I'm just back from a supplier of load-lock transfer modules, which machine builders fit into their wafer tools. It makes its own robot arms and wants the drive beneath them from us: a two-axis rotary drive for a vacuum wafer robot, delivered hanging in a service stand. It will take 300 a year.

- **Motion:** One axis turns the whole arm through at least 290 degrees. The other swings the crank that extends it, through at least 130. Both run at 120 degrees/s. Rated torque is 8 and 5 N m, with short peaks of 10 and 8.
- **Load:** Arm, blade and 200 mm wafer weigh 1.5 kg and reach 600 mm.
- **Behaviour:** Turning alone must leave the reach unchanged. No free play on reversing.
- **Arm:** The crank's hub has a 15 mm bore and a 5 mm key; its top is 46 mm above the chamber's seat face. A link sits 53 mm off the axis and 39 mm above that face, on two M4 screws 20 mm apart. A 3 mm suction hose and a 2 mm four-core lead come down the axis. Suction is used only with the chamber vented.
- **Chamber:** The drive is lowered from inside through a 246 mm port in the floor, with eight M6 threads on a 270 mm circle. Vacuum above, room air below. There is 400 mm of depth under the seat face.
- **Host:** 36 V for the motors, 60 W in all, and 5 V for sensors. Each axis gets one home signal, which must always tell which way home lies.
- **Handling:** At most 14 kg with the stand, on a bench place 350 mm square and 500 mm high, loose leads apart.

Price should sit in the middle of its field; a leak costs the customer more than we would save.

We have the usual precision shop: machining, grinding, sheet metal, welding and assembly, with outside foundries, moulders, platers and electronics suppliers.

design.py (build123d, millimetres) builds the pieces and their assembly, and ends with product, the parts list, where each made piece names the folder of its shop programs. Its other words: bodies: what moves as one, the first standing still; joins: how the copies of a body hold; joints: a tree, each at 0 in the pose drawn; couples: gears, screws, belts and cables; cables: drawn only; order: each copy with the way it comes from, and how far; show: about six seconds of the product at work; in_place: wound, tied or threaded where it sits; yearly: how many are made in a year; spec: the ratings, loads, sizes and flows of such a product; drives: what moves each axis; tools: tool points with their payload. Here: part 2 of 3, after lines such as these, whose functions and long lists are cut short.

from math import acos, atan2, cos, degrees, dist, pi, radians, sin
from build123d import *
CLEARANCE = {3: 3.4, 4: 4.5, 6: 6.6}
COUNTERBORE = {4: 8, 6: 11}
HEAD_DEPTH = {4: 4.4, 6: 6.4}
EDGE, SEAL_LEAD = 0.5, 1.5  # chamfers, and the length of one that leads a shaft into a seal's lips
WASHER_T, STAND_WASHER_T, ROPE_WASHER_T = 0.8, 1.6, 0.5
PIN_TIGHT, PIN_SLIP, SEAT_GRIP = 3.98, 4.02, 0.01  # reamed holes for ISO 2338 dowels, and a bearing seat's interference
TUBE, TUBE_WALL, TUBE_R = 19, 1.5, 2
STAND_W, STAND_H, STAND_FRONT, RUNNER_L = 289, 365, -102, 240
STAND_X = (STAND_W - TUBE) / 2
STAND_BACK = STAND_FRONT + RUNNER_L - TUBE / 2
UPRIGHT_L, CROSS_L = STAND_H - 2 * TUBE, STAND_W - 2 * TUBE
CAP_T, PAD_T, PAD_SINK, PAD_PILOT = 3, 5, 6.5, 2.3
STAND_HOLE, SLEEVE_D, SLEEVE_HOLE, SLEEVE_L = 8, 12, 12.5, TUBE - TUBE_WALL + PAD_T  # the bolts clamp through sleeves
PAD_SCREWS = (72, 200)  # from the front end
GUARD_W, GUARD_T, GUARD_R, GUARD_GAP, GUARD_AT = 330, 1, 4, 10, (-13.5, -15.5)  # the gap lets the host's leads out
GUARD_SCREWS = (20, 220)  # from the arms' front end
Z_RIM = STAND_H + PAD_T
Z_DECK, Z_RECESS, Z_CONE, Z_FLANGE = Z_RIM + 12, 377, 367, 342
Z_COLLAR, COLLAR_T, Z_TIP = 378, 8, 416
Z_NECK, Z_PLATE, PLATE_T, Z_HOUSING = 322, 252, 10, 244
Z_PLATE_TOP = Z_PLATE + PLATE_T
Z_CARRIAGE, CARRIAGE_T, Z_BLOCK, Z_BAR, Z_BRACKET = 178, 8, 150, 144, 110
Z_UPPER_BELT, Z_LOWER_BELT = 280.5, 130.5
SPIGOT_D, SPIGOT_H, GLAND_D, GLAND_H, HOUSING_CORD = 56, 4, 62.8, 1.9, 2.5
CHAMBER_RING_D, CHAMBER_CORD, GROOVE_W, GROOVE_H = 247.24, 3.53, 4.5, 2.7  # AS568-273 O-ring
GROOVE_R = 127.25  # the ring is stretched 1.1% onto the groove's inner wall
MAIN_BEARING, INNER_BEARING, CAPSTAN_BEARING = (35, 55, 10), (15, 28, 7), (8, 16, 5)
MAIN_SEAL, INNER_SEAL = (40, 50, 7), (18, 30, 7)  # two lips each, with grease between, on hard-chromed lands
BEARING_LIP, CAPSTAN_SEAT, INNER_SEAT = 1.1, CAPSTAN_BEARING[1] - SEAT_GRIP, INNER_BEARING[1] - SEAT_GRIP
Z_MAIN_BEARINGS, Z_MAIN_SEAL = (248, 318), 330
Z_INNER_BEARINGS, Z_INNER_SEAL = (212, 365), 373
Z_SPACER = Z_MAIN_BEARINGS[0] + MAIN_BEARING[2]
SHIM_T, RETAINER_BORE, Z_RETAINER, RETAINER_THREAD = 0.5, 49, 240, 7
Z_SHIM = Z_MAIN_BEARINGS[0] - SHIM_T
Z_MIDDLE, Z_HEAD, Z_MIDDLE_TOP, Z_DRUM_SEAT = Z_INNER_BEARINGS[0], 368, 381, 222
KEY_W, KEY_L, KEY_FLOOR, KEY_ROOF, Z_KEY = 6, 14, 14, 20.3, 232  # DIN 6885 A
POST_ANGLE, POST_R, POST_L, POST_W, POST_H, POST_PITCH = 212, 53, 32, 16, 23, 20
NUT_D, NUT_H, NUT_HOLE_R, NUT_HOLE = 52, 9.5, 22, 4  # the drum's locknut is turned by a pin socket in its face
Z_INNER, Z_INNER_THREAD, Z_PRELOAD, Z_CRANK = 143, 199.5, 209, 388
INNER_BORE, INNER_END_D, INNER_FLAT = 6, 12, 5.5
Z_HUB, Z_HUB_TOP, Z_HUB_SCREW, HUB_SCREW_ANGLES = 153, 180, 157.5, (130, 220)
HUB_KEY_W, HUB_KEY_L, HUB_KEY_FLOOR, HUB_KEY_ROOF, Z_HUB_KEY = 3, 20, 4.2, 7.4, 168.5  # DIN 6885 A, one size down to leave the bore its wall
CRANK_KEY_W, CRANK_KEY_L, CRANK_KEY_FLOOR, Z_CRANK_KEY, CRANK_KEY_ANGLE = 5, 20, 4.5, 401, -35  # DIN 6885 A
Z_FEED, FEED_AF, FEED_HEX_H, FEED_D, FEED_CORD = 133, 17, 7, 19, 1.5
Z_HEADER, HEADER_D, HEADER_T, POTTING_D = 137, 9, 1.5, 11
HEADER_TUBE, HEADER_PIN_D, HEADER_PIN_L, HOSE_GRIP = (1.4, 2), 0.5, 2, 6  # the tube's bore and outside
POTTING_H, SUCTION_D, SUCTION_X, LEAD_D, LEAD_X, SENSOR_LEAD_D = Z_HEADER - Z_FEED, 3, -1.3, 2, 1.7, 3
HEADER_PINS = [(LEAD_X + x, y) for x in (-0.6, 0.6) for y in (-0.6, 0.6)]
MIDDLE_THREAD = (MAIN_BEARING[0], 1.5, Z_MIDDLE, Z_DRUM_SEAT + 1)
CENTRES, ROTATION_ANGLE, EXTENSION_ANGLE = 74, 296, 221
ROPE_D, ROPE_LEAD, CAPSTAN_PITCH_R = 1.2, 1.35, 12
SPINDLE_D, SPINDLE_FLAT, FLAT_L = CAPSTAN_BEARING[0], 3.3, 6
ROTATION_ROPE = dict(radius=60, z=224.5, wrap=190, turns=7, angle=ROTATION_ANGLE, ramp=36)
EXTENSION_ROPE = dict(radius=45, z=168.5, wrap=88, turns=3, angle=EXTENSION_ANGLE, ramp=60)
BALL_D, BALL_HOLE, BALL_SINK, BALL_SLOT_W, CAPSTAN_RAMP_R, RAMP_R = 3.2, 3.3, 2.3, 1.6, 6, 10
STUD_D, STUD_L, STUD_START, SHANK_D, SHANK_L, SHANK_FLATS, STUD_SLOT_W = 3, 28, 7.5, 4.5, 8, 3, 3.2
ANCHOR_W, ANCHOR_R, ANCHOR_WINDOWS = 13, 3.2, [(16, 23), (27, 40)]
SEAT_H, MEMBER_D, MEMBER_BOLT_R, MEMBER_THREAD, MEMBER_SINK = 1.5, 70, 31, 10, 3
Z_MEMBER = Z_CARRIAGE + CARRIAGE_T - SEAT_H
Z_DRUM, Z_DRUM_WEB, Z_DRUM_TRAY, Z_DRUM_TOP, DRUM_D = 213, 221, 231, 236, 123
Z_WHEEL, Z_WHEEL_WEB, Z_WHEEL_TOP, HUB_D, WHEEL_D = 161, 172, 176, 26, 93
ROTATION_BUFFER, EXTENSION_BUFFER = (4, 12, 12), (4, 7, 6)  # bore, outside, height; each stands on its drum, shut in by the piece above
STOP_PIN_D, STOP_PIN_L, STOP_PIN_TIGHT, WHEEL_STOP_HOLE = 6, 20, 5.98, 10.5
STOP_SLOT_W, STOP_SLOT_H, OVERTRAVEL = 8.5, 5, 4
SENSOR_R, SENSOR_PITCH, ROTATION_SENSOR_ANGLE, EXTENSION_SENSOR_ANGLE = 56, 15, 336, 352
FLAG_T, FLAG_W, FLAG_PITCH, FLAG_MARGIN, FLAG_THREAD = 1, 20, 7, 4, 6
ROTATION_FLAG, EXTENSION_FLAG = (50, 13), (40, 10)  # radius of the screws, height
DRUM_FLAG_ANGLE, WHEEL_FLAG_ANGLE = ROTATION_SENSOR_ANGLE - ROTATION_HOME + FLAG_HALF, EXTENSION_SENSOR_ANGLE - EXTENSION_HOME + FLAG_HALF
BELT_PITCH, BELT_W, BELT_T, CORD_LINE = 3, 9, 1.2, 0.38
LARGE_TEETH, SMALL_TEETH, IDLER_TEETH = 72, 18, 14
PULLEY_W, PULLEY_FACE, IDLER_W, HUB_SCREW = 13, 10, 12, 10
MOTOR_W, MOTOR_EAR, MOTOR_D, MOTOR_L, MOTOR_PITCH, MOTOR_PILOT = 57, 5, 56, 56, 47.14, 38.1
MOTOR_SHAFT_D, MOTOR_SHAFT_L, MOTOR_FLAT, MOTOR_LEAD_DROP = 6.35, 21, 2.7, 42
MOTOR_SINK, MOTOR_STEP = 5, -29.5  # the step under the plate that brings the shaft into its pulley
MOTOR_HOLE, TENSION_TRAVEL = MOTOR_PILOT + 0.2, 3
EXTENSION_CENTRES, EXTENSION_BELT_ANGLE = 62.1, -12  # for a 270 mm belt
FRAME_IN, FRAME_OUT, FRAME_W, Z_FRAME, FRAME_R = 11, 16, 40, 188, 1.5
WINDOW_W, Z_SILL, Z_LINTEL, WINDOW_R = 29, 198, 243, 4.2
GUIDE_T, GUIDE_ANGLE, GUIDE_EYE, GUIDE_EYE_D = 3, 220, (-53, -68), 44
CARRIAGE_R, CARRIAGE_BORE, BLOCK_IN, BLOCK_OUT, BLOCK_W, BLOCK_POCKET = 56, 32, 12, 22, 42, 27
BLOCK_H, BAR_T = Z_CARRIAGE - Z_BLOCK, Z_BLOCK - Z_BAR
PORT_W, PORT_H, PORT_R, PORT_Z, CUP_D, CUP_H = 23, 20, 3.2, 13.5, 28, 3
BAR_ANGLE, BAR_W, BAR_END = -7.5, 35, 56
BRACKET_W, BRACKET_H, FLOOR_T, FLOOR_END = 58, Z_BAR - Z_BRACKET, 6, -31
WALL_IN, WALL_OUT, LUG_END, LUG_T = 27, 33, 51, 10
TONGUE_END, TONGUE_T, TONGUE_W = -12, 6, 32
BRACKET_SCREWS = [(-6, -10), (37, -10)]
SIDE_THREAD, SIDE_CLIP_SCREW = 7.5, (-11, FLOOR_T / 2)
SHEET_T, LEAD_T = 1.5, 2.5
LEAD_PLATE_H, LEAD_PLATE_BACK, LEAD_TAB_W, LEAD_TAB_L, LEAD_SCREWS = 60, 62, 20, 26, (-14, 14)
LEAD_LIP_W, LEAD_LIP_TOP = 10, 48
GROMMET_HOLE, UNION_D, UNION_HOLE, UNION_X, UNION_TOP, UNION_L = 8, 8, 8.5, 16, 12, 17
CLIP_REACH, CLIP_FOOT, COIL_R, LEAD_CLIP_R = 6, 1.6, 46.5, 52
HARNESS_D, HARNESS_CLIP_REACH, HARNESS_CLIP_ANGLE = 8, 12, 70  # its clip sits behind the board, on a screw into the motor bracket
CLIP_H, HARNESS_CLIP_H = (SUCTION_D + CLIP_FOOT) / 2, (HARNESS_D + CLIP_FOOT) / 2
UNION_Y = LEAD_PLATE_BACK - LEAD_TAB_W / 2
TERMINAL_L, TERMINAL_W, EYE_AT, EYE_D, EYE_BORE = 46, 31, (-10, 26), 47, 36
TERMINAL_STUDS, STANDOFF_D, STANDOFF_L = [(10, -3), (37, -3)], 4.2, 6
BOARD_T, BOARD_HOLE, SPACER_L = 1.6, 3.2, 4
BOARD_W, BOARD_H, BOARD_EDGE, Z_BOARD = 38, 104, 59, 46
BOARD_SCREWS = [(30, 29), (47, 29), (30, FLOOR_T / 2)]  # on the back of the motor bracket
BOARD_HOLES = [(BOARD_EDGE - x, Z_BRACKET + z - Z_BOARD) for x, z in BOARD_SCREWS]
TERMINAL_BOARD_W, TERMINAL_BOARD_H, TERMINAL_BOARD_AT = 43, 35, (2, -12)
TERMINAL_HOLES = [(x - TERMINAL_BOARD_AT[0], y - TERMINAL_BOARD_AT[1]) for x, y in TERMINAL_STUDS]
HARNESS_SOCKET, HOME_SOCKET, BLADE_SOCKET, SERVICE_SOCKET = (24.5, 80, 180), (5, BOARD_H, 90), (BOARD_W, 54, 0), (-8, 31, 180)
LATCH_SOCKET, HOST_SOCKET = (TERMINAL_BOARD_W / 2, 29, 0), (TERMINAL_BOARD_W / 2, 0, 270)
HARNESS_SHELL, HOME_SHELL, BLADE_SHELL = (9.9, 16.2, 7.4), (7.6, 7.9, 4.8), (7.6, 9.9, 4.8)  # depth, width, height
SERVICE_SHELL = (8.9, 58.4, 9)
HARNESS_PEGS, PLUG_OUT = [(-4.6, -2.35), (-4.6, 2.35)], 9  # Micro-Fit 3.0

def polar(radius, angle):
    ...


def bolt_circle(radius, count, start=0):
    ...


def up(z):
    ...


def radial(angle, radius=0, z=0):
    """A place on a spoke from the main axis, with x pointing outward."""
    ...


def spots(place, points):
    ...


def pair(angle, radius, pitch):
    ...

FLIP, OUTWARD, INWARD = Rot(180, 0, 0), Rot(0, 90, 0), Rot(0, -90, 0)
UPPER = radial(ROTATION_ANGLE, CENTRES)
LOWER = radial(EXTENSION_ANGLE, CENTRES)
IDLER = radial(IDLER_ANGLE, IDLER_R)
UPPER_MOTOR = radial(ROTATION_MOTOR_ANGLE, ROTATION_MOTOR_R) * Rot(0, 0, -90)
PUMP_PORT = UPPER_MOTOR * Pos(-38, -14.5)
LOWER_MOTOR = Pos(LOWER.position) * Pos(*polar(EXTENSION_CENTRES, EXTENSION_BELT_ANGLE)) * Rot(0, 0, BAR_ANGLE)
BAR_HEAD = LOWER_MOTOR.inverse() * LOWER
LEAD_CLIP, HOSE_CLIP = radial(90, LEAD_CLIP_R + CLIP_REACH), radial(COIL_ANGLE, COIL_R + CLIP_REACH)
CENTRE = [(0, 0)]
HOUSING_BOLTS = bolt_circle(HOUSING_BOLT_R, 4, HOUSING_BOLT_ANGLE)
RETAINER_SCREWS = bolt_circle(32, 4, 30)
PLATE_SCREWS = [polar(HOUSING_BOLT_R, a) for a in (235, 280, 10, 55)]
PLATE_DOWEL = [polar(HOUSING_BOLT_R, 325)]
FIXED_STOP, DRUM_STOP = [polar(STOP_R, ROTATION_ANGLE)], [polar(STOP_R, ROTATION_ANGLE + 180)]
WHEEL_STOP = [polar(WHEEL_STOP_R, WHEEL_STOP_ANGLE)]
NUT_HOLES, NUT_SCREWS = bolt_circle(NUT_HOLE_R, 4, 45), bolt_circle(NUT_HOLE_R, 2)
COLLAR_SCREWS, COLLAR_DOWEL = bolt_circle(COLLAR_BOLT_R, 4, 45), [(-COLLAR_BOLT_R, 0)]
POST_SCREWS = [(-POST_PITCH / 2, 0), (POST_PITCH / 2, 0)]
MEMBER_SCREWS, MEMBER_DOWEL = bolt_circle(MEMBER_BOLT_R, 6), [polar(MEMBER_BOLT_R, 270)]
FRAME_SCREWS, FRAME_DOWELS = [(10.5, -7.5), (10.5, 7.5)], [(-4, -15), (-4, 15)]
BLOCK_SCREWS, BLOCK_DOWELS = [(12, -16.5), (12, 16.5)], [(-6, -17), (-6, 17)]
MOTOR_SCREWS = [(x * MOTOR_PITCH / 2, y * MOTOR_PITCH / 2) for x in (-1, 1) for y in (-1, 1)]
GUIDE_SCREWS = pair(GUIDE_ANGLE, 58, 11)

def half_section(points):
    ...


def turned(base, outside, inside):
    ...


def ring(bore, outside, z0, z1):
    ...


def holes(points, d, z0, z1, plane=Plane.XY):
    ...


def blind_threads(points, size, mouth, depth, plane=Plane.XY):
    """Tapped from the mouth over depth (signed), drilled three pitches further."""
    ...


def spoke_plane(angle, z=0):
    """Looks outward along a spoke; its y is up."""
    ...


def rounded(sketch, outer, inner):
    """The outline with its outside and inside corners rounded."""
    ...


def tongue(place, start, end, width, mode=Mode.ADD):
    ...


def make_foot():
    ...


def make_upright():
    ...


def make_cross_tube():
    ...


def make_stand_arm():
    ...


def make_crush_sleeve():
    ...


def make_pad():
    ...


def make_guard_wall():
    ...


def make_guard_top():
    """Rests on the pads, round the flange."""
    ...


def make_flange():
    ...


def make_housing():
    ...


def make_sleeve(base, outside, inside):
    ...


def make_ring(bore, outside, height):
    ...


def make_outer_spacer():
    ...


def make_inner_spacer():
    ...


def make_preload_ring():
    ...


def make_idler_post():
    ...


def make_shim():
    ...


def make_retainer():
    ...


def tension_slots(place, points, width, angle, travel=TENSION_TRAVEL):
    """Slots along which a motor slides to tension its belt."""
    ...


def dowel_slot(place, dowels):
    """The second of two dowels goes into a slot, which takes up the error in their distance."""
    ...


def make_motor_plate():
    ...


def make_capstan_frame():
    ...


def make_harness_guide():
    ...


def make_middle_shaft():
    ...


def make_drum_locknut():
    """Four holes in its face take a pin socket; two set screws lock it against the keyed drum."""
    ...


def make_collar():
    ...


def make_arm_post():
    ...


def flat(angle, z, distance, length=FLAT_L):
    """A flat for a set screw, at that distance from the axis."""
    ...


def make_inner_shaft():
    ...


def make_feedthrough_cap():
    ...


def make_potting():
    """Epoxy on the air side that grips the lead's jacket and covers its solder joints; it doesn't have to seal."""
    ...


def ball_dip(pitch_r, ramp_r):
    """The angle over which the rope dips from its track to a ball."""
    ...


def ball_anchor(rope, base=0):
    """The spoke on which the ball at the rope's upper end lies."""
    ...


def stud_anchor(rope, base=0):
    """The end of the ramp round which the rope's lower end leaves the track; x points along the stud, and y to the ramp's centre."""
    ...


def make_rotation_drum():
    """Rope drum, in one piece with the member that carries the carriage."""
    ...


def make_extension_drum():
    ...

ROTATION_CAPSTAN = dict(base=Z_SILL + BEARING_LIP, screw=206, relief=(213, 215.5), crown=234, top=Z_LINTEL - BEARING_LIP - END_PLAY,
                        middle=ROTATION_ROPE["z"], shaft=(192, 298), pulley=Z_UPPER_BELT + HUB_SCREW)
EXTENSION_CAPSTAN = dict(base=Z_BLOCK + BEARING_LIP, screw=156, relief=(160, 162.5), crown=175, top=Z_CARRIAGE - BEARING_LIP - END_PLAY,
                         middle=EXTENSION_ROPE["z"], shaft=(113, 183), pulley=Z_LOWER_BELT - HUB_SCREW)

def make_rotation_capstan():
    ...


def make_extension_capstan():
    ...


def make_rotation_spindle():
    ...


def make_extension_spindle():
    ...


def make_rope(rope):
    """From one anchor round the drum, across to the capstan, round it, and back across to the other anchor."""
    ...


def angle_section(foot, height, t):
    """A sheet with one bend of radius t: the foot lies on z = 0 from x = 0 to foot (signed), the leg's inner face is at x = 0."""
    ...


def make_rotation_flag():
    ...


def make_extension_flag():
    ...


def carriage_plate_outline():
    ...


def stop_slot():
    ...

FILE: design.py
def make_carriage_plate():
    with BuildPart() as plate:
        extrude(carriage_plate_outline(), CARRIAGE_T)
        holes(CENTRE, CARRIAGE_BORE, 0, CARRIAGE_T)
        holes(CENTRE, MEMBER_D, CARRIAGE_T - SEAT_H, CARRIAGE_T)
        holes(MEMBER_SCREWS, CLEARANCE[4], 0, CARRIAGE_T)
        holes(MEMBER_SCREWS, COUNTERBORE[4] - 0.5, 0, MEMBER_SINK)
        holes(spots(LOWER, BLOCK_SCREWS), 4, 0, CARRIAGE_T)
        holes(MEMBER_DOWEL + spots(LOWER, BLOCK_DOWELS), PIN_SLIP, 0, CARRIAGE_T)
        extrude(dowel_slot(LOWER, BLOCK_DOWELS), CARRIAGE_T, mode=Mode.SUBTRACT)
        holes(spots(LOWER, CENTRE), CAPSTAN_SEAT, 0, CARRIAGE_T)
        holes(spots(LOWER, CENTRE), CUP_D, CARRIAGE_T - CUP_H, CARRIAGE_T)
        holes(pair(EXTENSION_SENSOR_ANGLE, SENSOR_R, SENSOR_PITCH) + spots(HOSE_CLIP, CENTRE), 3, 0, CARRIAGE_T)
        extrude(stop_slot(), STOP_SLOT_H, dir=(0, 0, 1), mode=Mode.SUBTRACT)
    return plate.part


def block_outline():
    with BuildSketch() as outline:
        tongue(Pos(), -BLOCK_IN, BLOCK_OUT, BLOCK_W)
        with Locations((-BLOCK_IN, 0)):
            SlotCenterToCenter(2 * BLOCK_IN, BLOCK_POCKET, mode=Mode.SUBTRACT)
    return rounded(outline.sketch, FRAME_R, 6.5)


def make_carriage_block():
    with BuildPart() as block:
        extrude(block_outline(), BLOCK_H)
        with BuildSketch(spoke_plane(0, PORT_Z)):
            RectangleRounded(PORT_W, PORT_H, PORT_R)
        extrude(amount=BLOCK_OUT, mode=Mode.SUBTRACT)
        holes(BLOCK_SCREWS, CLEARANCE[4], 0, BLOCK_H)
        holes(BLOCK_DOWELS, PIN_TIGHT, 0, BLOCK_H)
    return block.part


def bar_outline():
    with BuildSketch() as outline:
        tongue(BAR_HEAD, -BLOCK_IN, BLOCK_OUT, BLOCK_W)
        tongue(Pos(), -EXTENSION_CENTRES, BAR_END, BAR_W)
    return rounded(outline.sketch, FRAME_R, 6.5)


def make_carriage_bar():
    with BuildPart() as bar:
        extrude(bar_outline(), BAR_T)
        holes(spots(BAR_HEAD, CENTRE), CAPSTAN_SEAT, 0, BAR_T)
        holes(spots(BAR_HEAD, BLOCK_SCREWS), CLEARANCE[4], 0, BAR_T)
        holes(spots(BAR_HEAD, BLOCK_DOWELS), PIN_SLIP, 0, BAR_T)
        extrude(dowel_slot(BAR_HEAD, BLOCK_DOWELS), BAR_T, mode=Mode.SUBTRACT)
        extrude(tension_slots(Pos(), BRACKET_SCREWS, CLEARANCE[4], 0), BAR_T, mode=Mode.SUBTRACT)
    return bar.part


BRACKET_SECTION = [(FLOOR_END, 0), (WALL_OUT, 0), (WALL_OUT, BRACKET_H - LUG_T), (LUG_END, BRACKET_H - LUG_T), (LUG_END, BRACKET_H),
                   (TONGUE_END, BRACKET_H), (TONGUE_END, BRACKET_H - TONGUE_T), (WALL_IN, BRACKET_H - TONGUE_T), (WALL_IN, FLOOR_T), (FLOOR_END, FLOOR_T)]


def make_motor_bracket():
    with BuildPart() as bracket:
        extrude(half_section(BRACKET_SECTION), BRACKET_W / 2, both=True)
        with BuildSketch(Plane.XY.offset(BRACKET_H - TONGUE_T)):
            for side in (-1, 1):
                tongue(Pos(0, side * BRACKET_W / 2), TONGUE_END, WALL_IN, BRACKET_W - TONGUE_W)
        extrude(amount=TONGUE_T, mode=Mode.SUBTRACT)
        holes(CENTRE, MOTOR_HOLE, 0, FLOOR_T)
        holes(MOTOR_SCREWS, 4, 0, FLOOR_T)
        holes(BRACKET_SCREWS, 4, BRACKET_H - LUG_T, BRACKET_H)
        blind_threads(BOARD_SCREWS + [SIDE_CLIP_SCREW], 3, -BRACKET_W / 2, SIDE_THREAD, Plane.XZ)
        blind_threads([(y, FLOOR_T / 2) for y in LEAD_SCREWS], 3, FLOOR_END, SIDE_THREAD, Plane.YZ)
    return bracket.part


GROMMET_Z, LEAD_PLATE_TOP = LEAD_PLATE_H - FLOOR_T - MOTOR_LEAD_DROP, LEAD_PLATE_H + 1


def make_lead_plate():
    """Holds the motor lead's strain relief, and on its tab the suction union."""
    front, bend = -BRACKET_W / 2, 2 * LEAD_T
    with BuildPart() as plate:
        with BuildSketch(Plane.YZ):
            Polygon((front + LEAD_T, bend), (LEAD_PLATE_BACK, bend), (LEAD_PLATE_BACK, LEAD_PLATE_TOP), (front + LEAD_T, LEAD_PLATE_TOP), align=None)
        extrude(amount=-LEAD_T)
        extrude(Pos(0, UNION_Y) * angle_section(LEAD_TAB_L, bend + 1, LEAD_T), LEAD_TAB_W / 2, both=True)
        extrude(Pos(0, front - LEAD_T, bend) * Rot(-90, 0, 0) * angle_section(LEAD_LIP_W, bend + 1, LEAD_T), LEAD_LIP_TOP - bend, dir=(0, 0, 1))
        holes([(y, LEAD_PLATE_H - FLOOR_T / 2) for y in LEAD_SCREWS], CLEARANCE[3], -LEAD_T, 0, Plane.YZ)
        holes([(0, GROMMET_Z)], GROMMET_HOLE, -LEAD_T, 0, Plane.YZ)
        holes([(UNION_X, UNION_Y)], UNION_HOLE, 0, LEAD_T)
    return plate.part


def eye_outline():
    """The terminal bracket's guide ring, from the end of its bend."""
    with BuildSketch() as eye:
        with Locations(EYE_AT):
            Circle(EYE_D / 2)
        Polygon((-TERMINAL_W / 2, 0), (TERMINAL_W / 2, 0), (TERMINAL_W / 2, 8), (EYE_AT[0] + EYE_D / 2 - 2, EYE_AT[1] + 6), (-TERMINAL_W / 2, 8), align=None)
        with Locations((0, SHEET_T)):
            Rectangle(2 * EYE_D, EYE_D, align=(Align.CENTER, Align.MAX), mode=Mode.SUBTRACT)
        with Locations(EYE_AT):
            Circle(EYE_BORE / 2, mode=Mode.SUBTRACT)
    return eye.sketch


def make_terminal_bracket():
    with BuildPart() as bracket:
        extrude(Pos(0, 0, -SHEET_T) * angle_section(TERMINAL_L, 2 * SHEET_T + 1, SHEET_T), TERMINAL_W / 2, both=True)
        extrude(Plane.YZ * eye_outline(), SHEET_T, dir=(-1, 0, 0))
        holes(TERMINAL_STUDS, STANDOFF_D, -SHEET_T, 0)
    return bracket.part


def make_board(width, height, mounts, socket):
    x, y, facing = socket
    with BuildPart() as board:
        Box(width, height, BOARD_T, align=Align.MIN)
        holes(mounts, BOARD_HOLE, 0, BOARD_T)
        holes(spots(Pos(x, y) * Rot(0, 0, facing), HARNESS_PEGS), 3, 0, BOARD_T)
    return board.part


def make_interconnect_board():
    return make_board(BOARD_W, BOARD_H, BOARD_HOLES, HARNESS_SOCKET)


def make_terminal_board():
    return make_board(TERMINAL_BOARD_W, TERMINAL_BOARD_H, TERMINAL_HOLES, HOST_SOCKET)


# ---------------------------------------------------------------- bought parts, to catalogue sizes

def make_main_outer_ring():
    bore, outside, width = MAIN_BEARING
    with BuildPart() as outer:
        revolve(ring(48.5, outside, 0, width))
        chamfer(outer.edges().filter_by(GeomType.CIRCLE).group_by(SortBy.RADIUS)[-1], EDGE)
        revolve(ring(41.7, 48.5, EDGE, width - EDGE))  # balls between their shields
    return outer.part


def make_capstan_outer_ring():
    bore, outside, width = CAPSTAN_BEARING
    with BuildPart() as outer:
        revolve(half_section([(7, 0), (9, 0), (9, BEARING_LIP), (outside / 2, BEARING_LIP), (outside / 2, width - 0.3), (outside / 2 - 0.3, width), (7, width)]))
        revolve(ring(10.8, 14, 0.3, width - 0.3))  # balls between their shields
    return outer.part


def make_shaft_ring(outer):
    """One ring of a deep-groove bearing; the balls go with the outer ring and run in the inner ring's groove."""
    bore, outside, width = INNER_BEARING
    with BuildPart() as race:
        revolve(turned(0, [(outside, width)], [(19.4, width)]) if outer else ring(bore, 19.2, 0, width))
        with Locations((0, 0, width / 2)):
            Torus((bore + outside) / 4, 1.75 if outer else 1.77, mode=Mode.ADD if outer else Mode.SUBTRACT)
    return race.part


def make_lip_seal(bore, outside, width):
    """Both lips face the open side, and the air."""
    a, b = bore / 2, outside / 2
    lips = [(a + r, z + k * width / 2) for k in (1, 0) for r, z in [(1.2, 2.5), (0, 2.5), (0, 1.8), (0.8, 0)]]
    with BuildPart() as seal:
        revolve(half_section([(b - EDGE, 0), (b, EDGE), (b, width), (b - 1.2, width), (b - 1.2, 1.5), (a + 2.4, 1.5), (a + 2.4, width - 1), *lips]))
    return seal.part


def make_feedthrough_header():
    with BuildPart() as header:
        revolve(ring(0, HEADER_D, 0, HEADER_T))
        with BuildSketch(Plane.XY.offset(-POTTING_H - HOSE_GRIP)):
            with Locations((SUCTION_X, 0)):
                Circle(HEADER_TUBE[1] / 2)
        extrude(amount=POTTING_H + HEADER_T + 2 * HOSE_GRIP)
        holes([(SUCTION_X, 0)], HEADER_TUBE[0], -POTTING_H - HOSE_GRIP, HEADER_T + HOSE_GRIP)
        with Locations(*[(x, y, HEADER_T / 2) for x, y in HEADER_PINS]):
            Cylinder(HEADER_PIN_D / 2, HEADER_T + 2 * HEADER_PIN_L)
    return header.part


def make_o_ring(bore, cord):
    with BuildPart() as o_ring:
        Torus((bore + cord) / 2, cord / 2)
    return o_ring.part


def make_locknut(thread, outside, face, height):
    with BuildPart() as nut:
        revolve(half_section([(thread / 2, 0), (face / 2, 0), (outside / 2, height / 4), (outside / 2, height), (thread / 2, height)]))
        with PolarLocations(outside / 2, 4):
            Box(4, 4, 2 * height, mode=Mode.SUBTRACT)
    return nut.part


def make_key(width, length):
    with BuildPart() as key:
        with BuildSketch(Plane.YZ):
            SlotOverall(length, width, rotation=90)
        extrude(amount=width)
    return key.part


def make_stator():
    with BuildPart() as stator:
        with BuildSketch():
            RectangleRounded(MOTOR_W, MOTOR_W, 4)
        extrude(amount=-MOTOR_EAR)
        revolve(ring(0, MOTOR_D, -MOTOR_L, -MOTOR_EAR))
        chamfer(stator.edges().sort_by(Axis.Z)[0], 1.5)
        revolve(ring(0, MOTOR_PILOT, 0, 1.6))
        for seam in (-15, -48):
            revolve(ring(MOTOR_D - 1, MOTOR_D, seam - 0.8, seam), mode=Mode.SUBTRACT)
        holes(MOTOR_SCREWS, CLEARANCE[4], -MOTOR_EAR, 0)
        holes(CENTRE, MOTOR_SHAFT_D + 0.06, -51, 1.6)
        holes(CENTRE, 30.4, -44.1, -11.9)
    return stator.part


def make_rotor():
    with BuildPart() as rotor:
        revolve(ring(0, MOTOR_SHAFT_D, -50, MOTOR_SHAFT_L))
        revolve(ring(0, 30, -44, -12))
        flat(0, MOTOR_SHAFT_L - 7.5, MOTOR_FLAT, 15)
    return rotor.part


def tip_radius(teeth):
    return teeth * BELT_PITCH / (2 * pi) - CORD_LINE


def toothed(teeth):
    with BuildSketch() as wheel:
        Circle(tip_radius(teeth))
        with PolarLocations(tip_radius(teeth) - 0.3, teeth):
            Circle(0.95, mode=Mode.SUBTRACT)
    return wheel.sketch


def make_pulley(teeth, flange, hub, hub_length, bore):
    end = PULLEY_W / 2 + hub_length
    with BuildPart() as pulley:
        extrude(toothed(teeth), PULLEY_FACE / 2, both=True)
        for side in (-1, 1):
            revolve(ring(0, flange, side * PULLEY_FACE / 2, side * PULLEY_W / 2))
        revolve(ring(0, hub, PULLEY_W / 2, end))
        chamfer(pulley.edges().sort_by(Axis.Z)[-1], EDGE)
        holes(CENTRE, bore, -PULLEY_W / 2, end)
        holes(CENTRE, 4, 0, hub / 2, spoke_plane(0, HUB_SCREW))
    return pulley.part


def make_idler_wheel():
    with BuildPart() as wheel:
        extrude(toothed(IDLER_TEETH), PULLEY_FACE / 2, both=True)
        for side in (-1, 1):
            revolve(ring(0, 15, side * PULLEY_FACE / 2, side * (IDLER_W / 2 - 0.3)))
        holes(CENTRE, 7.06, -IDLER_W / 2, IDLER_W / 2)
    return wheel.part


def belt_face(wheels, grow):
    """What a taut band encloses, round wheels (place, teeth) that are listed anticlockwise."""
    circles = [(Vector(place.position), tip_radius(teeth) + grow) for place, teeth in wheels]
    normals = [degrees(atan2((b - a).Y, (b - a).X) - acos((ra - rb) / dist(a, b))) for (a, ra), (b, rb) in zip(circles, circles[1:] + circles[:1])]
    with BuildSketch() as face:
        with BuildLine():
            for k, (centre, radius) in enumerate(circles):
                arc = CenterArc(centre, radius, normals[k - 1], (normals[k] - normals[k - 1]) % 360)
                ahead, ahead_radius = circles[(k + 1) % len(circles)]
                Line(arc @ 1, ahead + Vector(*polar(ahead_radius, normals[k])))
        make_face()
    return face.sketch


def make_belt(wheels):
    with BuildPart() as belt:  # the belt's back
        extrude(belt_face(wheels, BELT_T), BELT_W / 2, both=True)
        extrude(belt_face(wheels, 0), BELT_W / 2, both=True, mode=Mode.SUBTRACT)
    return belt.part


def make_rope_stud():
    with BuildPart() as stud:
        revolve(ring(0, SHANK_D, 0, SHANK_L))
        for angle in (90, 270):
            flat(angle, SHANK_L / 2, SHANK_FLATS / 2, SHANK_L)
        revolve(ring(0, STUD_D, SHANK_L, STUD_L))
        holes(CENTRE, ROPE_D, 0, SHANK_L - 1)
    return stud.part


def make_rope_ball():
    with BuildPart() as ball:
        Sphere(BALL_D / 2, rotation=(90, 0, 0))
        holes(CENTRE, ROPE_D, -BALL_D, BALL_D, Plane.XZ)
    return ball.part


def make_clip(cable, reach):
    """A P-clip; its screw is at the origin and its loop lies along y."""
    height = (cable + CLIP_FOOT) / 2
    with BuildPart() as clip:
        with BuildSketch(Plane.XZ):
            tongue(Pos(0, CLIP_FOOT / 2), -reach, 3.4, CLIP_FOOT)
            with Locations((-reach, height)):
                Circle(height)
                Circle(cable / 2, mode=Mode.SUBTRACT)
        extrude(amount=3.5, both=True)
        holes(CENTRE, CLEARANCE[3], 0, CLIP_FOOT)
    return clip.part


def make_home_sensor():
    with BuildPart() as sensor:
        Box(13.4, 22, 3, align=(Align.CENTER, Align.CENTER, Align.MAX))
        with GridLocations(9.2, 0, 2, 1):
            Box(4.2, 6.4, 13, align=(Align.CENTER, Align.CENTER, Align.MAX))
        holes(pair(0, 0, SENSOR_PITCH), CLEARANCE[3], -3, 0)
    return sensor.part


def make_tube_cap():
    with BuildPart() as cap:
        with BuildSketch(Plane.YZ):
            RectangleRounded(TUBE, TUBE, TUBE_R)
        extrude(amount=-CAP_T)
        chamfer(cap.faces().sort_by(Axis.X)[0].edges(), 0.8)
        with BuildSketch(Plane.YZ):
            RectangleRounded(TUBE - 2 * TUBE_WALL, TUBE - 2 * TUBE_WALL, 1)
            Rectangle(13, 13, mode=Mode.SUBTRACT)
        extrude(amount=11)
    return cap.part


def make_grommet():
    """Its two halves squeeze the lead as it is pushed into the hole, and their barbs catch behind the plate."""
    r, bore = GROMMET_HOLE / 2, 2.1
    with BuildPart() as grommet:
        revolve(half_section([(bore, -LEAD_T - 3), (5.5, -LEAD_T - 3), (5.5, -LEAD_T), (r, -LEAD_T), (r, 0), (r + 0.4, 0), (r - 0.4, 2.2), (bore, 2.2)]))
        with Locations((0, 0, -LEAD_T - 1.5)):
            Box(1.2, 12, 8, align=(Align.CENTER, Align.CENTER, Align.MIN), mode=Mode.SUBTRACT)
    return grommet.part


def make_union():
    with BuildPart() as union:
        revolve(ring(0, UNION_D, -UNION_L, UNION_TOP))
        with BuildSketch():
            RegularPolygon(5.5, 6, major_radius=False)
        extrude(amount=4)
        holes(CENTRE, SUCTION_D, -UNION_L, UNION_TOP)
    return union.part


def make_socket(depth, width, height):
    """A side-entry header with a keyway; its mouth is at x = 0 and faces +x."""
    with BuildPart() as socket:
        with Locations((-depth / 2, 0, height / 2)):
            Box(depth, width, height)
        with Locations((0, 0, height / 2)):
            Box(10, width - 1.6, height - 1.6, mode=Mode.SUBTRACT)
        with Locations((0, 0, height)):
            Box(10, 3, 2, mode=Mode.SUBTRACT)
    return socket.part


def make_plug(depth, width, height):
    with BuildPart() as plug:
        with Locations((PLUG_OUT / 2, 0, height / 2)):
            Box(PLUG_OUT, width - 1, height)
        with Locations((-2.5, 0, height / 2)):
            Box(5, width - 1.56, height - 1.56)
        with Locations((-2.5, 0, height - 0.5)):
            Box(5, 2.8, 1)
    return plug.part


def make_latch_header():
    with BuildPart() as header:
        with Locations((0, 0, 5)):
            Box(39.7, 8.8, 10)
        with Locations((0, 0, 10)):
            Box(25.4, 6.4, 13, mode=Mode.SUBTRACT)
        for side in (-1, 1):
            extrude(half_section([(side * x, z) for x, z in [(15, 10), (19.5, 10), (22, 23), (19, 24), (15, 19)]]), 3, both=True)
    return header.part


def make_terminal_plug():
    with BuildPart() as plug:
        with Locations((0, 0, 6.75)):
            Box(25.44, 6.44, 6.5)
        extrude(half_section([(-14.5, 10), (14.5, 10), (14.5, 21), (7, 30), (-7, 30), (-14.5, 21)]), 5, both=True)
    return plug.part


def make_red_plug():
    with BuildPart() as plug:
        revolve(half_section([(0, 0), (4, 0), (8.5, 4), (8.5, 8), (10.5, 9), (10.5, 20), (9, 22), (7.5, 22), (7.5, 16), (0, 16)]))
        holes(bolt_circle(4, 4), 1.6, 10, 16)
        with Locations((7.5, 0, 19)):
            Box(2, 2, 6)
    return plug.part


def make_black_plug():
    with BuildPart() as plug:
        extrude(half_section([(-5, 0), (5, 0), (7.5, 4), (7.5, 12), (6, 12), (6, 19), (-6, 19), (-6, 12), (-7.5, 12), (-7.5, 4)]), 3.5, both=True)
        with Locations((0, 0, 19)):
            with GridLocations(3, 3, 4, 2):
                Box(1.6, 1.6, 8, mode=Mode.SUBTRACT)
    return plug.part


# ---------------------------------------------------------------- places

def at(points, z, place=Pos()):
    return [place * Pos(x, y, z) for x, y in points]


def socket_on(board, socket):
    x, y, facing = socket
    return board * Pos(x, y, BOARD_T) * Rot(0, 0, facing)


FEET = [Pos(side * STAND_X, STAND_FRONT, TUBE / 2) * Rot(0, 0, 90) for side in (-1, 1)]
ARMS = [up(STAND_H - TUBE) * foot for foot in FEET]
STAND_BOLTS = [(-STAND_X, 0), (STAND_X, 0)]
COLLAR = radial(POST_ANGLE)
POST = radial(POST_ANGLE, POST_R, Z_COLLAR + COLLAR_T)
SENSORS = [radial(ROTATION_SENSOR_ANGLE, SENSOR_R, Z_PLATE), radial(EXTENSION_SENSOR_ANGLE, SENSOR_R, Z_CARRIAGE)]
MOTORS = [UPPER_MOTOR * up(Z_PLATE + MOTOR_SINK), LOWER_MOTOR * up(Z_BRACKET)]
SMALL_PULLEYS = [UPPER_MOTOR * up(Z_UPPER_BELT) * FLIP, LOWER_MOTOR * up(Z_LOWER_BELT) * FLIP]
LARGE_PULLEYS = [UPPER * up(Z_UPPER_BELT), LOWER * up(Z_LOWER_BELT) * FLIP]
CAPSTAN_BEARINGS = [UPPER * up(Z_SILL + BEARING_LIP) * FLIP, UPPER * up(Z_LINTEL - BEARING_LIP),
                    LOWER * up(Z_BLOCK + BEARING_LIP) * FLIP, LOWER * up(Z_CARRIAGE - BEARING_LIP)]
ROPES = [ROTATION_ROPE, EXTENSION_ROPE]
STUDS = [stud_anchor(rope) * OUTWARD for rope in ROPES]
WALL_FACES = [stud * face for stud in STUDS for face in (up(ANCHOR_WINDOWS[0][1]) * FLIP, up(ANCHOR_WINDOWS[1][0]))]
# Each ball's spoke, the pitch radius there, and the radius of its ramp
BALL_SEATS = [(place * up(rope["z"]), CAPSTAN_PITCH_R, CAPSTAN_RAMP_R) for place, rope in zip((UPPER, LOWER), ROPES)] + [(ball_anchor(rope), rope["radius"], RAMP_R) for rope in ROPES]
BALLS = [spoke * Pos(pitch_r - BALL_SINK, 0) for spoke, pitch_r, _ in BALL_SEATS]
CLIPS = [LEAD_CLIP * up(Z_PLATE_TOP), HOSE_CLIP * up(Z_CARRIAGE + CARRIAGE_T),
         MOTORS[1] * Plane(origin=(SIDE_CLIP_SCREW[0], BRACKET_W / 2, SIDE_CLIP_SCREW[1]), x_dir=(0, 0, 1), z_dir=(0, 1, 0)).location]
LEAD_PLATE = LOWER_MOTOR * Pos(FLOOR_END, 0, Z_BRACKET + FLOOR_T - LEAD_PLATE_H)
UNIONS = [LEAD_PLATE * Pos(UNION_X, UNION_Y, LEAD_T), PUMP_PORT * up(Z_PLATE_TOP)]
BOARD = LOWER_MOTOR * Plane(origin=(BOARD_EDGE, BRACKET_W / 2 + SPACER_L, Z_BOARD), x_dir=(-1, 0, 0), z_dir=(0, 1, 0)).location
HARNESS_CLIP = BOARD * Pos(*BOARD_HOLES[1], BOARD_T) * Rot(0, 0, HARNESS_CLIP_ANGLE)
TERMINAL = Pos(21, -132, 25.5) * Rot(0, 0, -29) * Rot(0, 14, 0) * Rot(66, 0, 0)
TERMINAL_BOARD = TERMINAL * Pos(TERMINAL_BOARD_AT[0] + TERMINAL_BOARD_W, TERMINAL_BOARD_AT[1], -STANDOFF_L) * Rot(0, 180, 0)
RED_PLUG = Pos(-104, -91, 10.5) * Rot(0, 0, -55) * OUTWARD
BLACK_PLUG = Pos(-161, 21, 16) * Rot(0, 0, -128) * Rot(0, 135, 0) * Rot(0, 0, 90)

def make_screw(size, length, head="cap"):
    """ISO 4762 cap, ISO 7380 button, ISO 14586 countersunk tapping or ISO 4026 set screw."""
    r, lead = size / 2, min(0.12 * size, 0.6)
    cap_r, key = {2.9: (2.75, 2), 3: (2.75, 2.5), 4: (3.5, 3), 6: (5, 5)}[size]
    crown = {"cap": [(r, 0), (cap_r, 0), (cap_r, 0.9 * size), (0.9 * cap_r, size)],
             "button": [(r, 0), (1.9 * r, 0), (1.9 * r, 0.08 * size), (1.73 * r, 0.22 * size), (0.85 * r, 0.55 * size)],
             "countersunk": [(r, -0.62 * size), (2.24 * r, 0)],
             "set": [(r, 0)]}[head]
    top = crown[-1][1]
    with BuildPart() as screw:
        revolve(half_section([(0, -length), (r - lead, -length), (r, lead - length), *crown, (0, top)]))
        with BuildSketch(Plane.XY.offset(top)):
            RegularPolygon((key if head == "cap" else 2) / 2, 6, major_radius=False)
        extrude(amount=-0.4 * size, mode=Mode.SUBTRACT)
    return screw.part


def make_nut(size, flats, height, collar=0):
    with BuildPart() as nut:
        with BuildSketch():
            RegularPolygon(flats / 2, 6, major_radius=False, rotation=30)
        extrude(amount=height)
        if collar:
            revolve(ring(0, 0.94 * flats, height, height + collar))
        holes(CENTRE, size, 0, height + collar)
    return nut.part


def make_dowel(d=4, length=12):
    with BuildPart() as dowel:
        revolve(ring(0, d, 0, length))
        chamfer(dowel.edges().filter_by(GeomType.CIRCLE), 0.4)
    return dowel.part


def copies(piece, places, turn=Pos()):
    return [place * turn * piece for place in places]


if __name__ == "__main__":
    m4, dowel, set_screw = make_screw(4, 12), make_dowel(), make_screw(4, 6, "set")
    assembly = Compound(children=[
        *copies(make_foot(), FEET),  # Foot
        *copies(make_upright(), at([(-STAND_X, STAND_BACK), (STAND_X, STAND_BACK)], TUBE), INWARD),  # Upright
        Pos(-CROSS_L / 2, STAND_BACK, TUBE / 2) * make_cross_tube(),  # Cross tube-1
        *copies(make_stand_arm(), ARMS),  # Stand arm
        *copies(make_tube_cap(), [tube * end for end in (Pos(), Pos(RUNNER_L, 0) * Rot(0, 0, 180)) for tube in FEET + ARMS]),  # Tube cap
        *copies(make_pad(), ARMS, up(TUBE / 2)),  # Pad
        *copies(make_screw(2.9, 9.5, "countersunk"), [arm * Pos(x, 0, TUBE / 2 + PAD_T) for arm in ARMS for x in PAD_SCREWS]),  # Pad screw
        *copies(make_crush_sleeve(), at(STAND_BOLTS, Z_RIM - SLEEVE_L)),  # Crush sleeve
        up(Z_FLANGE) * make_flange(),  # Flange-1
        up(Z_RIM + GROOVE_H - CHAMBER_CORD / 2) * make_o_ring(2 * GROOVE_R - GROOVE_W, CHAMBER_CORD),  # Chamber O-ring-1
        *copies(make_screw(6, 40), at(STAND_BOLTS, Z_DECK - HEAD_DEPTH[6])),  # Stand bolt
        *copies(make_ring(6.4, 12, STAND_WASHER_T), at(STAND_BOLTS, STAND_H - TUBE), FLIP),  # Stand washer
        *copies(make_nut(6, 10, 5.2, 1.8), at(STAND_BOLTS, STAND_H - TUBE - STAND_WASHER_T), FLIP),  # Stand nut
        up(Z_HOUSING) * make_housing(),  # Housing-1
        up(Z_FLANGE + GLAND_H / 2) * make_o_ring(SPIGOT_D, HOUSING_CORD),  # Housing O-ring-1
        *copies(make_screw(6, 30), at(HOUSING_BOLTS, Z_NECK), FLIP),  # Housing screw
        up(Z_MAIN_SEAL + MAIN_SEAL[2]) * FLIP * make_lip_seal(*MAIN_SEAL),  # Main seal-1
        *copies(make_main_outer_ring(), map(up, Z_MAIN_BEARINGS)),  # Main bearing outer
        *copies(make_sleeve(0, [(41.5, MAIN_BEARING[2])], [MAIN_BEARING[::2]]), map(up, Z_MAIN_BEARINGS)),  # Main bearing inner
        up(Z_SPACER) * make_outer_spacer(),  # Outer spacer-1
        up(Z_SPACER) * make_inner_spacer(),  # Inner spacer-1
        up(Z_SHIM) * make_shim(),  # Shim-1
        up(Z_RETAINER) * make_retainer(),  # Retainer-1
        *copies(make_screw(3, 10), at(RETAINER_SCREWS, Z_RETAINER), FLIP),  # Retainer screw
        COLLAR * up(Z_MIDDLE) * make_middle_shaft(),  # Middle shaft-1
        COLLAR * up(Z_COLLAR) * make_collar(),  # Collar-1
        *copies(m4, at(COLLAR_SCREWS, Z_COLLAR + COLLAR_T - HEAD_DEPTH[4], COLLAR)),  # Collar screw
        *copies(dowel, at(COLLAR_DOWEL, Z_COLLAR, COLLAR) + [POST], up(-6)),  # Collar dowel
        POST * make_arm_post(),  # Arm post-1
        *copies(make_screw(4, 30), at(POST_SCREWS, POST_H, POST)),  # Post screw
        *copies(make_shaft_ring(outer=True), map(up, Z_INNER_BEARINGS)),  # Shaft bearing outer
        *copies(make_shaft_ring(outer=False), map(up, Z_INNER_BEARINGS)),  # Shaft bearing inner
        up(Z_INNER_SEAL + INNER_SEAL[2]) * FLIP * make_lip_seal(*INNER_SEAL),  # Inner seal-1
        radial(CRANK_KEY_ANGLE, 0, Z_INNER) * make_inner_shaft(),  # Inner shaft-1
        up(Z_PRELOAD) * make_preload_ring(),  # Preload ring-1
        up(Z_PRELOAD) * FLIP * make_locknut(15, 24, 21, 8.6),  # Inner locknut-1
        up(Z_MEMBER) * make_rotation_drum(),  # Rotation drum-1
        radial(POST_ANGLE, KEY_FLOOR, Z_KEY) * make_key(KEY_W, KEY_L),  # Drum key-1
        up(Z_DRUM_SEAT - NUT_H) * make_drum_locknut(),  # Drum locknut-1
        *copies(set_screw, at(NUT_SCREWS, Z_DRUM_SEAT - 6), FLIP),  # Locknut set screw
        up(Z_HUB) * make_extension_drum(),  # Extension drum-1
        radial(CRANK_KEY_ANGLE, HUB_KEY_FLOOR, Z_HUB_KEY) * make_key(HUB_KEY_W, HUB_KEY_L),  # Hub key-1
        *copies(set_screw, [radial(angle, INNER_FLAT + 6, Z_HUB_SCREW) for angle in HUB_SCREW_ANGLES], OUTWARD),  # Drum set screw
        up(Z_FEED) * make_feedthrough_cap(),  # Feedthrough cap-1
        up(Z_HEADER) * make_feedthrough_header(),  # Feedthrough header-1
        up(Z_FEED) * make_potting(),  # Potting-1
        up(Z_HUB - 1) * make_o_ring(INNER_END_D, FEED_CORD),  # Feedthrough O-ring-1
        up(Z_PLATE) * make_motor_plate(),  # Motor plate-1
        *copies(m4, at(PLATE_SCREWS, Z_HOUSING + HEAD_DEPTH[4]), FLIP),  # Plate screw
        *copies(dowel, at(PLATE_DOWEL, Z_PLATE - 6)),  # Plate dowel
        UPPER * up(Z_FRAME) * make_capstan_frame(),  # Capstan frame-1
        *copies(m4, at(FRAME_SCREWS, Z_PLATE_TOP - HEAD_DEPTH[4], UPPER)),  # Frame screw
        *copies(dowel, at(FRAME_DOWELS, Z_PLATE - 6, UPPER)),  # Frame dowel
        up(Z_PLATE_TOP) * make_harness_guide(),  # Harness guide-1
        *copies(m4, at(GUIDE_SCREWS, Z_PLATE_TOP + GUIDE_T)),  # Guide screw
        IDLER * up(Z_PLATE_TOP) * make_idler_post(),  # Idler post-1
        IDLER * up(Z_UPPER_BELT - IDLER_W / 2) * make_ring(4.1, 7, IDLER_W),  # Idler sleeve-1
        IDLER * up(Z_UPPER_BELT) * make_idler_wheel(),  # Idler pulley-1
        IDLER * up(Z_UPPER_BELT + IDLER_W / 2) * make_screw(4, 30, "button"),  # Idler screw-1
        *copies(make_capstan_outer_ring(), CAPSTAN_BEARINGS),  # Capstan bearing outer
        *copies(make_ring(SPINDLE_D, 10.6, CAPSTAN_BEARING[2]), CAPSTAN_BEARINGS),  # Capstan bearing inner
        UPPER * up(ROTATION_CAPSTAN["base"]) * make_rotation_capstan(),  # Rotation capstan-1
        LOWER * up(EXTENSION_CAPSTAN["base"]) * make_extension_capstan(),  # Extension capstan-1
        UPPER * up(ROTATION_CAPSTAN["shaft"][0]) * make_rotation_spindle(),  # Rotation spindle-1
        LOWER * up(EXTENSION_CAPSTAN["shaft"][0]) * make_extension_spindle(),  # Extension spindle-1
        *copies(set_screw, [UPPER * up(ROTATION_CAPSTAN["screw"]), LOWER * up(EXTENSION_CAPSTAN["screw"])], Pos(SPINDLE_FLAT + 6, 0) * OUTWARD),  # Capstan set screw
        radial(ROTATION_ANGLE, 0, ROTATION_ROPE["z"]) * make_rope(ROTATION_ROPE),  # Rotation rope-1
        radial(EXTENSION_ANGLE, 0, EXTENSION_ROPE["z"]) * make_rope(EXTENSION_ROPE),  # Extension rope-1
        *copies(make_rope_stud(), STUDS, up(STUD_START)),  # Rope stud
        *copies(make_rope_ball(), BALLS),  # Rope ball
        *copies(make_ring(3.2, 7, ROPE_WASHER_T), WALL_FACES),  # Rope washer
        *copies(make_nut(3, 5.5, 2.4), WALL_FACES, up(ROPE_WASHER_T)),  # Rope nut
        *copies(make_stator(), MOTORS),  # Motor stator
        *copies(make_rotor(), MOTORS),  # Motor rotor
        *copies(make_pulley(SMALL_TEETH, 24, 18, 7, MOTOR_SHAFT_D), SMALL_PULLEYS),  # Motor pulley
        *copies(set_screw, SMALL_PULLEYS, Pos(MOTOR_FLAT + 6, 0, HUB_SCREW) * OUTWARD),  # Motor set screw
        *copies(make_pulley(LARGE_TEETH, 76, 32, 11, SPINDLE_D), LARGE_PULLEYS),  # Capstan pulley
        *copies(set_screw, LARGE_PULLEYS, Pos(SPINDLE_FLAT + 6, 0, HUB_SCREW) * OUTWARD),  # Pulley set screw
        up(Z_UPPER_BELT) * make_belt([(UPPER, LARGE_TEETH), (UPPER_MOTOR, SMALL_TEETH), (IDLER, IDLER_TEETH)]),  # Rotation belt-1
        up(Z_LOWER_BELT) * make_belt([(LOWER, LARGE_TEETH), (LOWER_MOTOR, SMALL_TEETH)]),  # Extension belt-1
        *copies(make_screw(4, 16), at(MOTOR_SCREWS, -MOTOR_EAR, MOTORS[0]), FLIP),  # Motor bolt
        *copies(make_ring(4.3, 9, WASHER_T), at(MOTOR_SCREWS, Z_PLATE_TOP, UPPER_MOTOR) + at(BRACKET_SCREWS, Z_BLOCK, LOWER_MOTOR)),  # Washer
        *copies(make_nut(4, 7, 3.2), at(MOTOR_SCREWS, Z_PLATE_TOP + WASHER_T, UPPER_MOTOR)),  # Motor nut
        *copies(make_screw(4, 10), at(MOTOR_SCREWS, -MOTOR_EAR, MOTORS[1]), FLIP),  # Motor screw
        up(Z_CARRIAGE) * make_carriage_plate(),  # Carriage plate-1
        *copies(m4, at(MEMBER_SCREWS, Z_CARRIAGE + MEMBER_SINK), FLIP),  # Carriage screw
        *copies(dowel, at(MEMBER_DOWEL, Z_MEMBER - 6)),  # Carriage dowel
        LOWER * up(Z_BLOCK) * make_carriage_block(),  # Carriage block-1
        *copies(dowel, at(BLOCK_DOWELS, Z_CARRIAGE - 6, LOWER) + at(BLOCK_DOWELS, Z_BLOCK - 5.5, LOWER)),  # Block dowel
        *copies(make_screw(4, 40), at(BLOCK_SCREWS, Z_BAR, LOWER), FLIP),  # Block screw
        LOWER_MOTOR * up(Z_BAR) * make_carriage_bar(),  # Carriage bar-1
        MOTORS[1] * make_motor_bracket(),  # Motor bracket-1
        *copies(m4, at(BRACKET_SCREWS, Z_BLOCK + WASHER_T, LOWER_MOTOR)),  # Bracket screw
        Pos(*FIXED_STOP[0], Z_DRUM_TRAY + 0.5) * make_dowel(STOP_PIN_D, STOP_PIN_L),  # Fixed stop pin-1
        Pos(*DRUM_STOP[0], Z_DRUM_WEB + 1.5) * make_dowel(4, STOP_PIN_L),  # Rotation stop pin-1
        Pos(*WHEEL_STOP[0], Z_WHEEL_TOP - WHEEL_STOP_HOLE + 0.5) * make_dowel(4, 16),  # Extension stop pin-1
        Pos(*DRUM_STOP[0], Z_DRUM_TRAY) * make_ring(*ROTATION_BUFFER),  # Rotation buffer-1
        Pos(*WHEEL_STOP[0], Z_WHEEL_TOP) * make_ring(*EXTENSION_BUFFER),  # Extension buffer-1
        *copies(make_home_sensor(), SENSORS),  # Home sensor
        *copies(make_screw(3, 10), [place for sensor in SENSORS for place in at(pair(0, 0, SENSOR_PITCH), -3, sensor)], FLIP),  # Sensor screw
        radial(DRUM_FLAG_ANGLE, SENSOR_R - FLAG_T / 2, Z_DRUM_TRAY) * make_rotation_flag(),  # Rotation flag-1
        radial(WHEEL_FLAG_ANGLE, SENSOR_R - FLAG_T / 2, Z_WHEEL - FLAG_T) * make_extension_flag(),  # Extension flag-1
        *copies(make_screw(3, 6, "button"), at(pair(DRUM_FLAG_ANGLE, ROTATION_FLAG[0], FLAG_PITCH), Z_DRUM_TRAY + FLAG_T)),  # Flag screw
        *copies(make_screw(3, 6, "button"), at(pair(WHEEL_FLAG_ANGLE, EXTENSION_FLAG[0], FLAG_PITCH), Z_WHEEL - FLAG_T), FLIP),  # Flag screw
        LEAD_PLATE * make_lead_plate(),  # Lead plate-1
        *copies(make_screw(3, 8, "button"), at([(-LEAD_T, y) for y in LEAD_SCREWS], LEAD_PLATE_H - FLOOR_T / 2, LEAD_PLATE), INWARD),  # Lead plate screw
        LEAD_PLATE * up(GROMMET_Z) * OUTWARD * make_grommet(),  # Grommet-1
        *copies(make_union(), UNIONS),  # Suction union
        *copies(make_nut(UNION_D, 12, 3), [UNIONS[0] * up(-LEAD_T), UNIONS[1] * up(MOTOR_SINK - PLATE_T)], FLIP),  # Union nut
        *copies(make_clip(SUCTION_D, CLIP_REACH), CLIPS),  # Clip
        *copies(make_screw(3, 6, "button"), CLIPS, up(CLIP_FOOT)),  # Clip screw
        BOARD * make_interconnect_board(),  # Interconnect board-1
        *copies(make_ring(BOARD_HOLE, 6, SPACER_L), at(BOARD_HOLES, -SPACER_L, BOARD)),  # Board spacer
        *copies(make_screw(3, 12), at(BOARD_HOLES[::2], BOARD_T, BOARD) + [HARNESS_CLIP * up(CLIP_FOOT)]),  # Board screw
        HARNESS_CLIP * make_clip(HARNESS_D, HARNESS_CLIP_REACH),  # Harness clip-1
        *copies(make_socket(*HARNESS_SHELL), [socket_on(BOARD, HARNESS_SOCKET), socket_on(TERMINAL_BOARD, HOST_SOCKET)]),  # Harness socket
        socket_on(BOARD, HARNESS_SOCKET) * make_plug(*HARNESS_SHELL),  # Harness plug-1
        socket_on(BOARD, HOME_SOCKET) * make_socket(*HOME_SHELL),  # Home socket-1
        socket_on(BOARD, HOME_SOCKET) * make_plug(*HOME_SHELL),  # Home plug-1
        socket_on(BOARD, BLADE_SOCKET) * make_socket(*BLADE_SHELL),  # Wafer sense socket-1
        socket_on(BOARD, BLADE_SOCKET) * make_plug(*BLADE_SHELL),  # Wafer sense plug-1
        socket_on(BOARD, SERVICE_SOCKET) * make_socket(*SERVICE_SHELL),  # Service header-1
        TERMINAL * make_terminal_bracket(),  # Terminal bracket-1
        *copies(make_ring(3, STANDOFF_D, STANDOFF_L), at(TERMINAL_STUDS, 0, TERMINAL), FLIP),  # Standoff
        TERMINAL_BOARD * make_terminal_board(),  # Terminal board-1
        *copies(make_screw(3, 6, "button"), at(TERMINAL_HOLES, BOARD_T, TERMINAL_BOARD)),  # Terminal screw
        socket_on(TERMINAL_BOARD, LATCH_SOCKET) * make_latch_header(),  # Latch header-1
        socket_on(TERMINAL_BOARD, LATCH_SOCKET) * make_terminal_plug(),  # Terminal plug-1
        RED_PLUG * make_red_plug(),  # Extension motor plug-1
        BLACK_PLUG * make_black_plug(),  # Rotation motor plug-1
        Pos(*GUARD_AT, Z_RIM) * make_guard_top(),  # Guard top-1
        Pos(*GUARD_AT, GUARD_GAP) * make_guard_wall(),  # Guard wall-1
        *copies(make_screw(2.9, 13, "button"), [arm * Pos(x, 0, TUBE / 2 + PAD_T + GUARD_T) for arm in ARMS for x in GUARD_SCREWS]),  # Guard screw
    ])


ALUMINIUM, SHEET_ALUMINIUM, STAINLESS, STEEL, NUT_STEEL = "aluminium 6061-T6", "aluminium 5052-H32", "stainless steel 304", "mild steel S235", "steel C45"
STAND_PAINT, CLEAR_ANODISED, GREY_ANODISED, BLACK_ANODISED, BLACK = "#66625c paint", "#a0a3a0 anodised", "#7b7d78 anodised", "#1c1e1f anodised", "black plastic"
MOTOR = "NEMA 23 three-phase stepper motor 0.9 N m, 36 V 3 A"
MAIN_NAME, CAPSTAN_NAME = "angular contact ball bearing 71907 AC-2RZ 35x55x10, matched back to back for 180 N preload", "flanged ball bearing F688-2Z 8x16x5"
IDLER_NAME = "idler pulley HTD 3M 14 teeth with ball bearings"


def made(material, finish, *names):
    return {name: {"folder": name.lower().replace(" ", "_"), "material": material, "finish": finish} for name in names}


def standard(size, *names, **more):
    return {name: {"bought": size, **more} for name in names}


def bought(name, material, finish, grams, **more):
    return {"bought": name, "material": material, "finish": finish, "grams": grams, **more}


def thread(d, pitch, start, end, male=False):
    return [{"male": male, "d": d, "pitch": pitch, "from": list(start), "to": list(end)}]


def shaft_threads(base, *threads):
    return [thread(d, pitch, (0, 0, start - base), (0, 0, end - base), male=True)[0] for d, pitch, start, end in threads]


def each(name, *numbers):
    return [f"{name}-{k}" for k in numbers]


def hinge(name, on, moves, place, **more):
    return {"name": name, "type": "hinge", "on": on, "moves": moves, "at": list(place.position), "axis": [0, 0, 1], **more}


def heading(place, way=(0, 0, 1)):
    return list((place * Pos(*way)).position - place.position)


def via(body, place, point, way):
    """A point on a cable and the way that it runs there, both in the frame of a piece."""
    return [body, list((place * Pos(*point)).position), heading(place, way)]


def free(body, *points):
    return [[body, list(point), list(way)] for point, way in points]


def put(names, way, travel):
    return {"put": [names] if isinstance(names, str) else names, "from": list(way), "travel": travel}


def group(name, first, *steps):
    return {"group": name, "steps": [{"put": [first] if isinstance(first, str) else first}, *steps]}


def bearing(kind, number):
    return [f"{kind} bearing outer-{number}", f"{kind} bearing inner-{number}"]


def rope_steps(k, axis):
    """The balls drop into their pockets and the stud, with its nuts on, into its slot; then the nuts are set."""
    tip = heading(STUDS[k - 1])
    return [*[put(f"Rope ball-{n}", heading(BALLS[n - 1], AHEAD), 20) for n in (k, k + 2)],
            group(f"{axis} stud", f"Rope stud-{k}", put(f"Rope nut-{2 * k - 1}", tip, 25), *[put(f"Rope washer-{n}", tip, 25) for n in (2 * k - 1, 2 * k)], put(f"Rope nut-{2 * k}", tip, 25)),
            put(f"@{axis} stud", BELOW, 10), {"put": [f"{axis} rope-1"], "in_place": "wound"}]


def rope_dip(body, spoke, pitch_r, ramp_r, sides):
    """The rope from its track down the slot to a ball, from one side or from both."""
    dip, flat_r = ball_dip(pitch_r, ramp_r), pitch_r - BALL_SINK
    flat_end = (pitch_r - ramp_r) * sin(radians(dip))
    points = [via(body, spoke * radial(dip), (pitch_r, 0, 0), (0, -1, 0)), *[via(body, spoke, (flat_r, y, 0), (0, -1, 0)) for y in (flat_end, -flat_end if sides == 2 else -BALL_D / 2)]]
    return points + [via(body, spoke * radial(-dip), (pitch_r, 0, 0), (0, -1, 0))] * (sides - 1)


def rope_ramp(body, rope):
    """The rope from its track round the ramp into its stud."""
    ramp = stud_anchor(rope) * Pos(0, RAMP_R)
    return [*[via(body, ramp * radial(-angle), (0, -RAMP_R, 0), AHEAD) for angle in (rope["ramp"], rope["ramp"] / 2, 0)], via(body, stud_anchor(rope), (STUD_START + SHANK_L - 1, 0, 0), AHEAD)]


def slack_coil(start, quarters):
    """Turns round the axis under the cap, which take up the crank's swing by bending."""
    return [via("crank shaft" if k < quarters / 2 else "turret", radial(start + 90 * k), (r, 0, z), ((r1 - r0) / pi, r, (z1 - z0) / pi))
            for k, (r0, z0), (r, z), (r1, z1) in zip(range(1, quarters + 1), SLACK, SLACK[1:], SLACK[2:])]


ABOVE, BELOW, AHEAD, BEHIND = (0, 0, 1), (0, 0, -1), (1, 0, 0), (-1, 0, 0)
# The suction hose's service coil round the drum's hub; over the travel its radius goes from 40 to 56.
COIL_QUARTERS, COIL_RISE, Z_COIL = 11, 1.5, Z_CARRIAGE + CARRIAGE_T + CLIP_H
SLACK = [(0, 127), (4, 118), (9, 108), *[(13, 103 - 3 * k) for k in range(5)], (11, 85), (8, 70)]  # radius and height at each quarter turn
LEAD_EXIT, SENSOR_EXIT, HOSE = (-MOTOR_D / 2, 0, -MOTOR_LEAD_DROP), (6.7, 0, -5), "#a9aca6 plastic"

product = {
    "name": "Wafer transfer robot drive, two coaxial rotary axes, in its service stand",
    "yearly": 300,
    "pieces": {
        **made(STEEL, STAND_PAINT, "Foot", "Upright", "Cross tube", "Stand arm"),
        **made("acetal (POM)", "white plastic", "Pad"),
        **made(ALUMINIUM, "aluminium", "Flange", "Collar"),
        **made(ALUMINIUM, CLEAR_ANODISED, "Retainer", "Motor plate", "Capstan frame", "Carriage plate", "Carriage block", "Carriage bar", "Motor bracket", "Harness guide"),
        **made(ALUMINIUM, GREY_ANODISED, "Housing", "Rotation drum", "Extension drum"),
        **made(ALUMINIUM, BLACK_ANODISED, "Idler post"),
        **made(STAINLESS, "stainless steel", "Outer spacer", "Inner spacer", "Shim", "Arm post", "Preload ring", "Crush sleeve",
               "Rotation capstan", "Extension capstan", "Rotation spindle", "Extension spindle"),
        "Middle shaft": {"folder": "middle_shaft", "material": STAINLESS, "finish": "stainless steel", "threads": shaft_threads(Z_MIDDLE, MIDDLE_THREAD)},
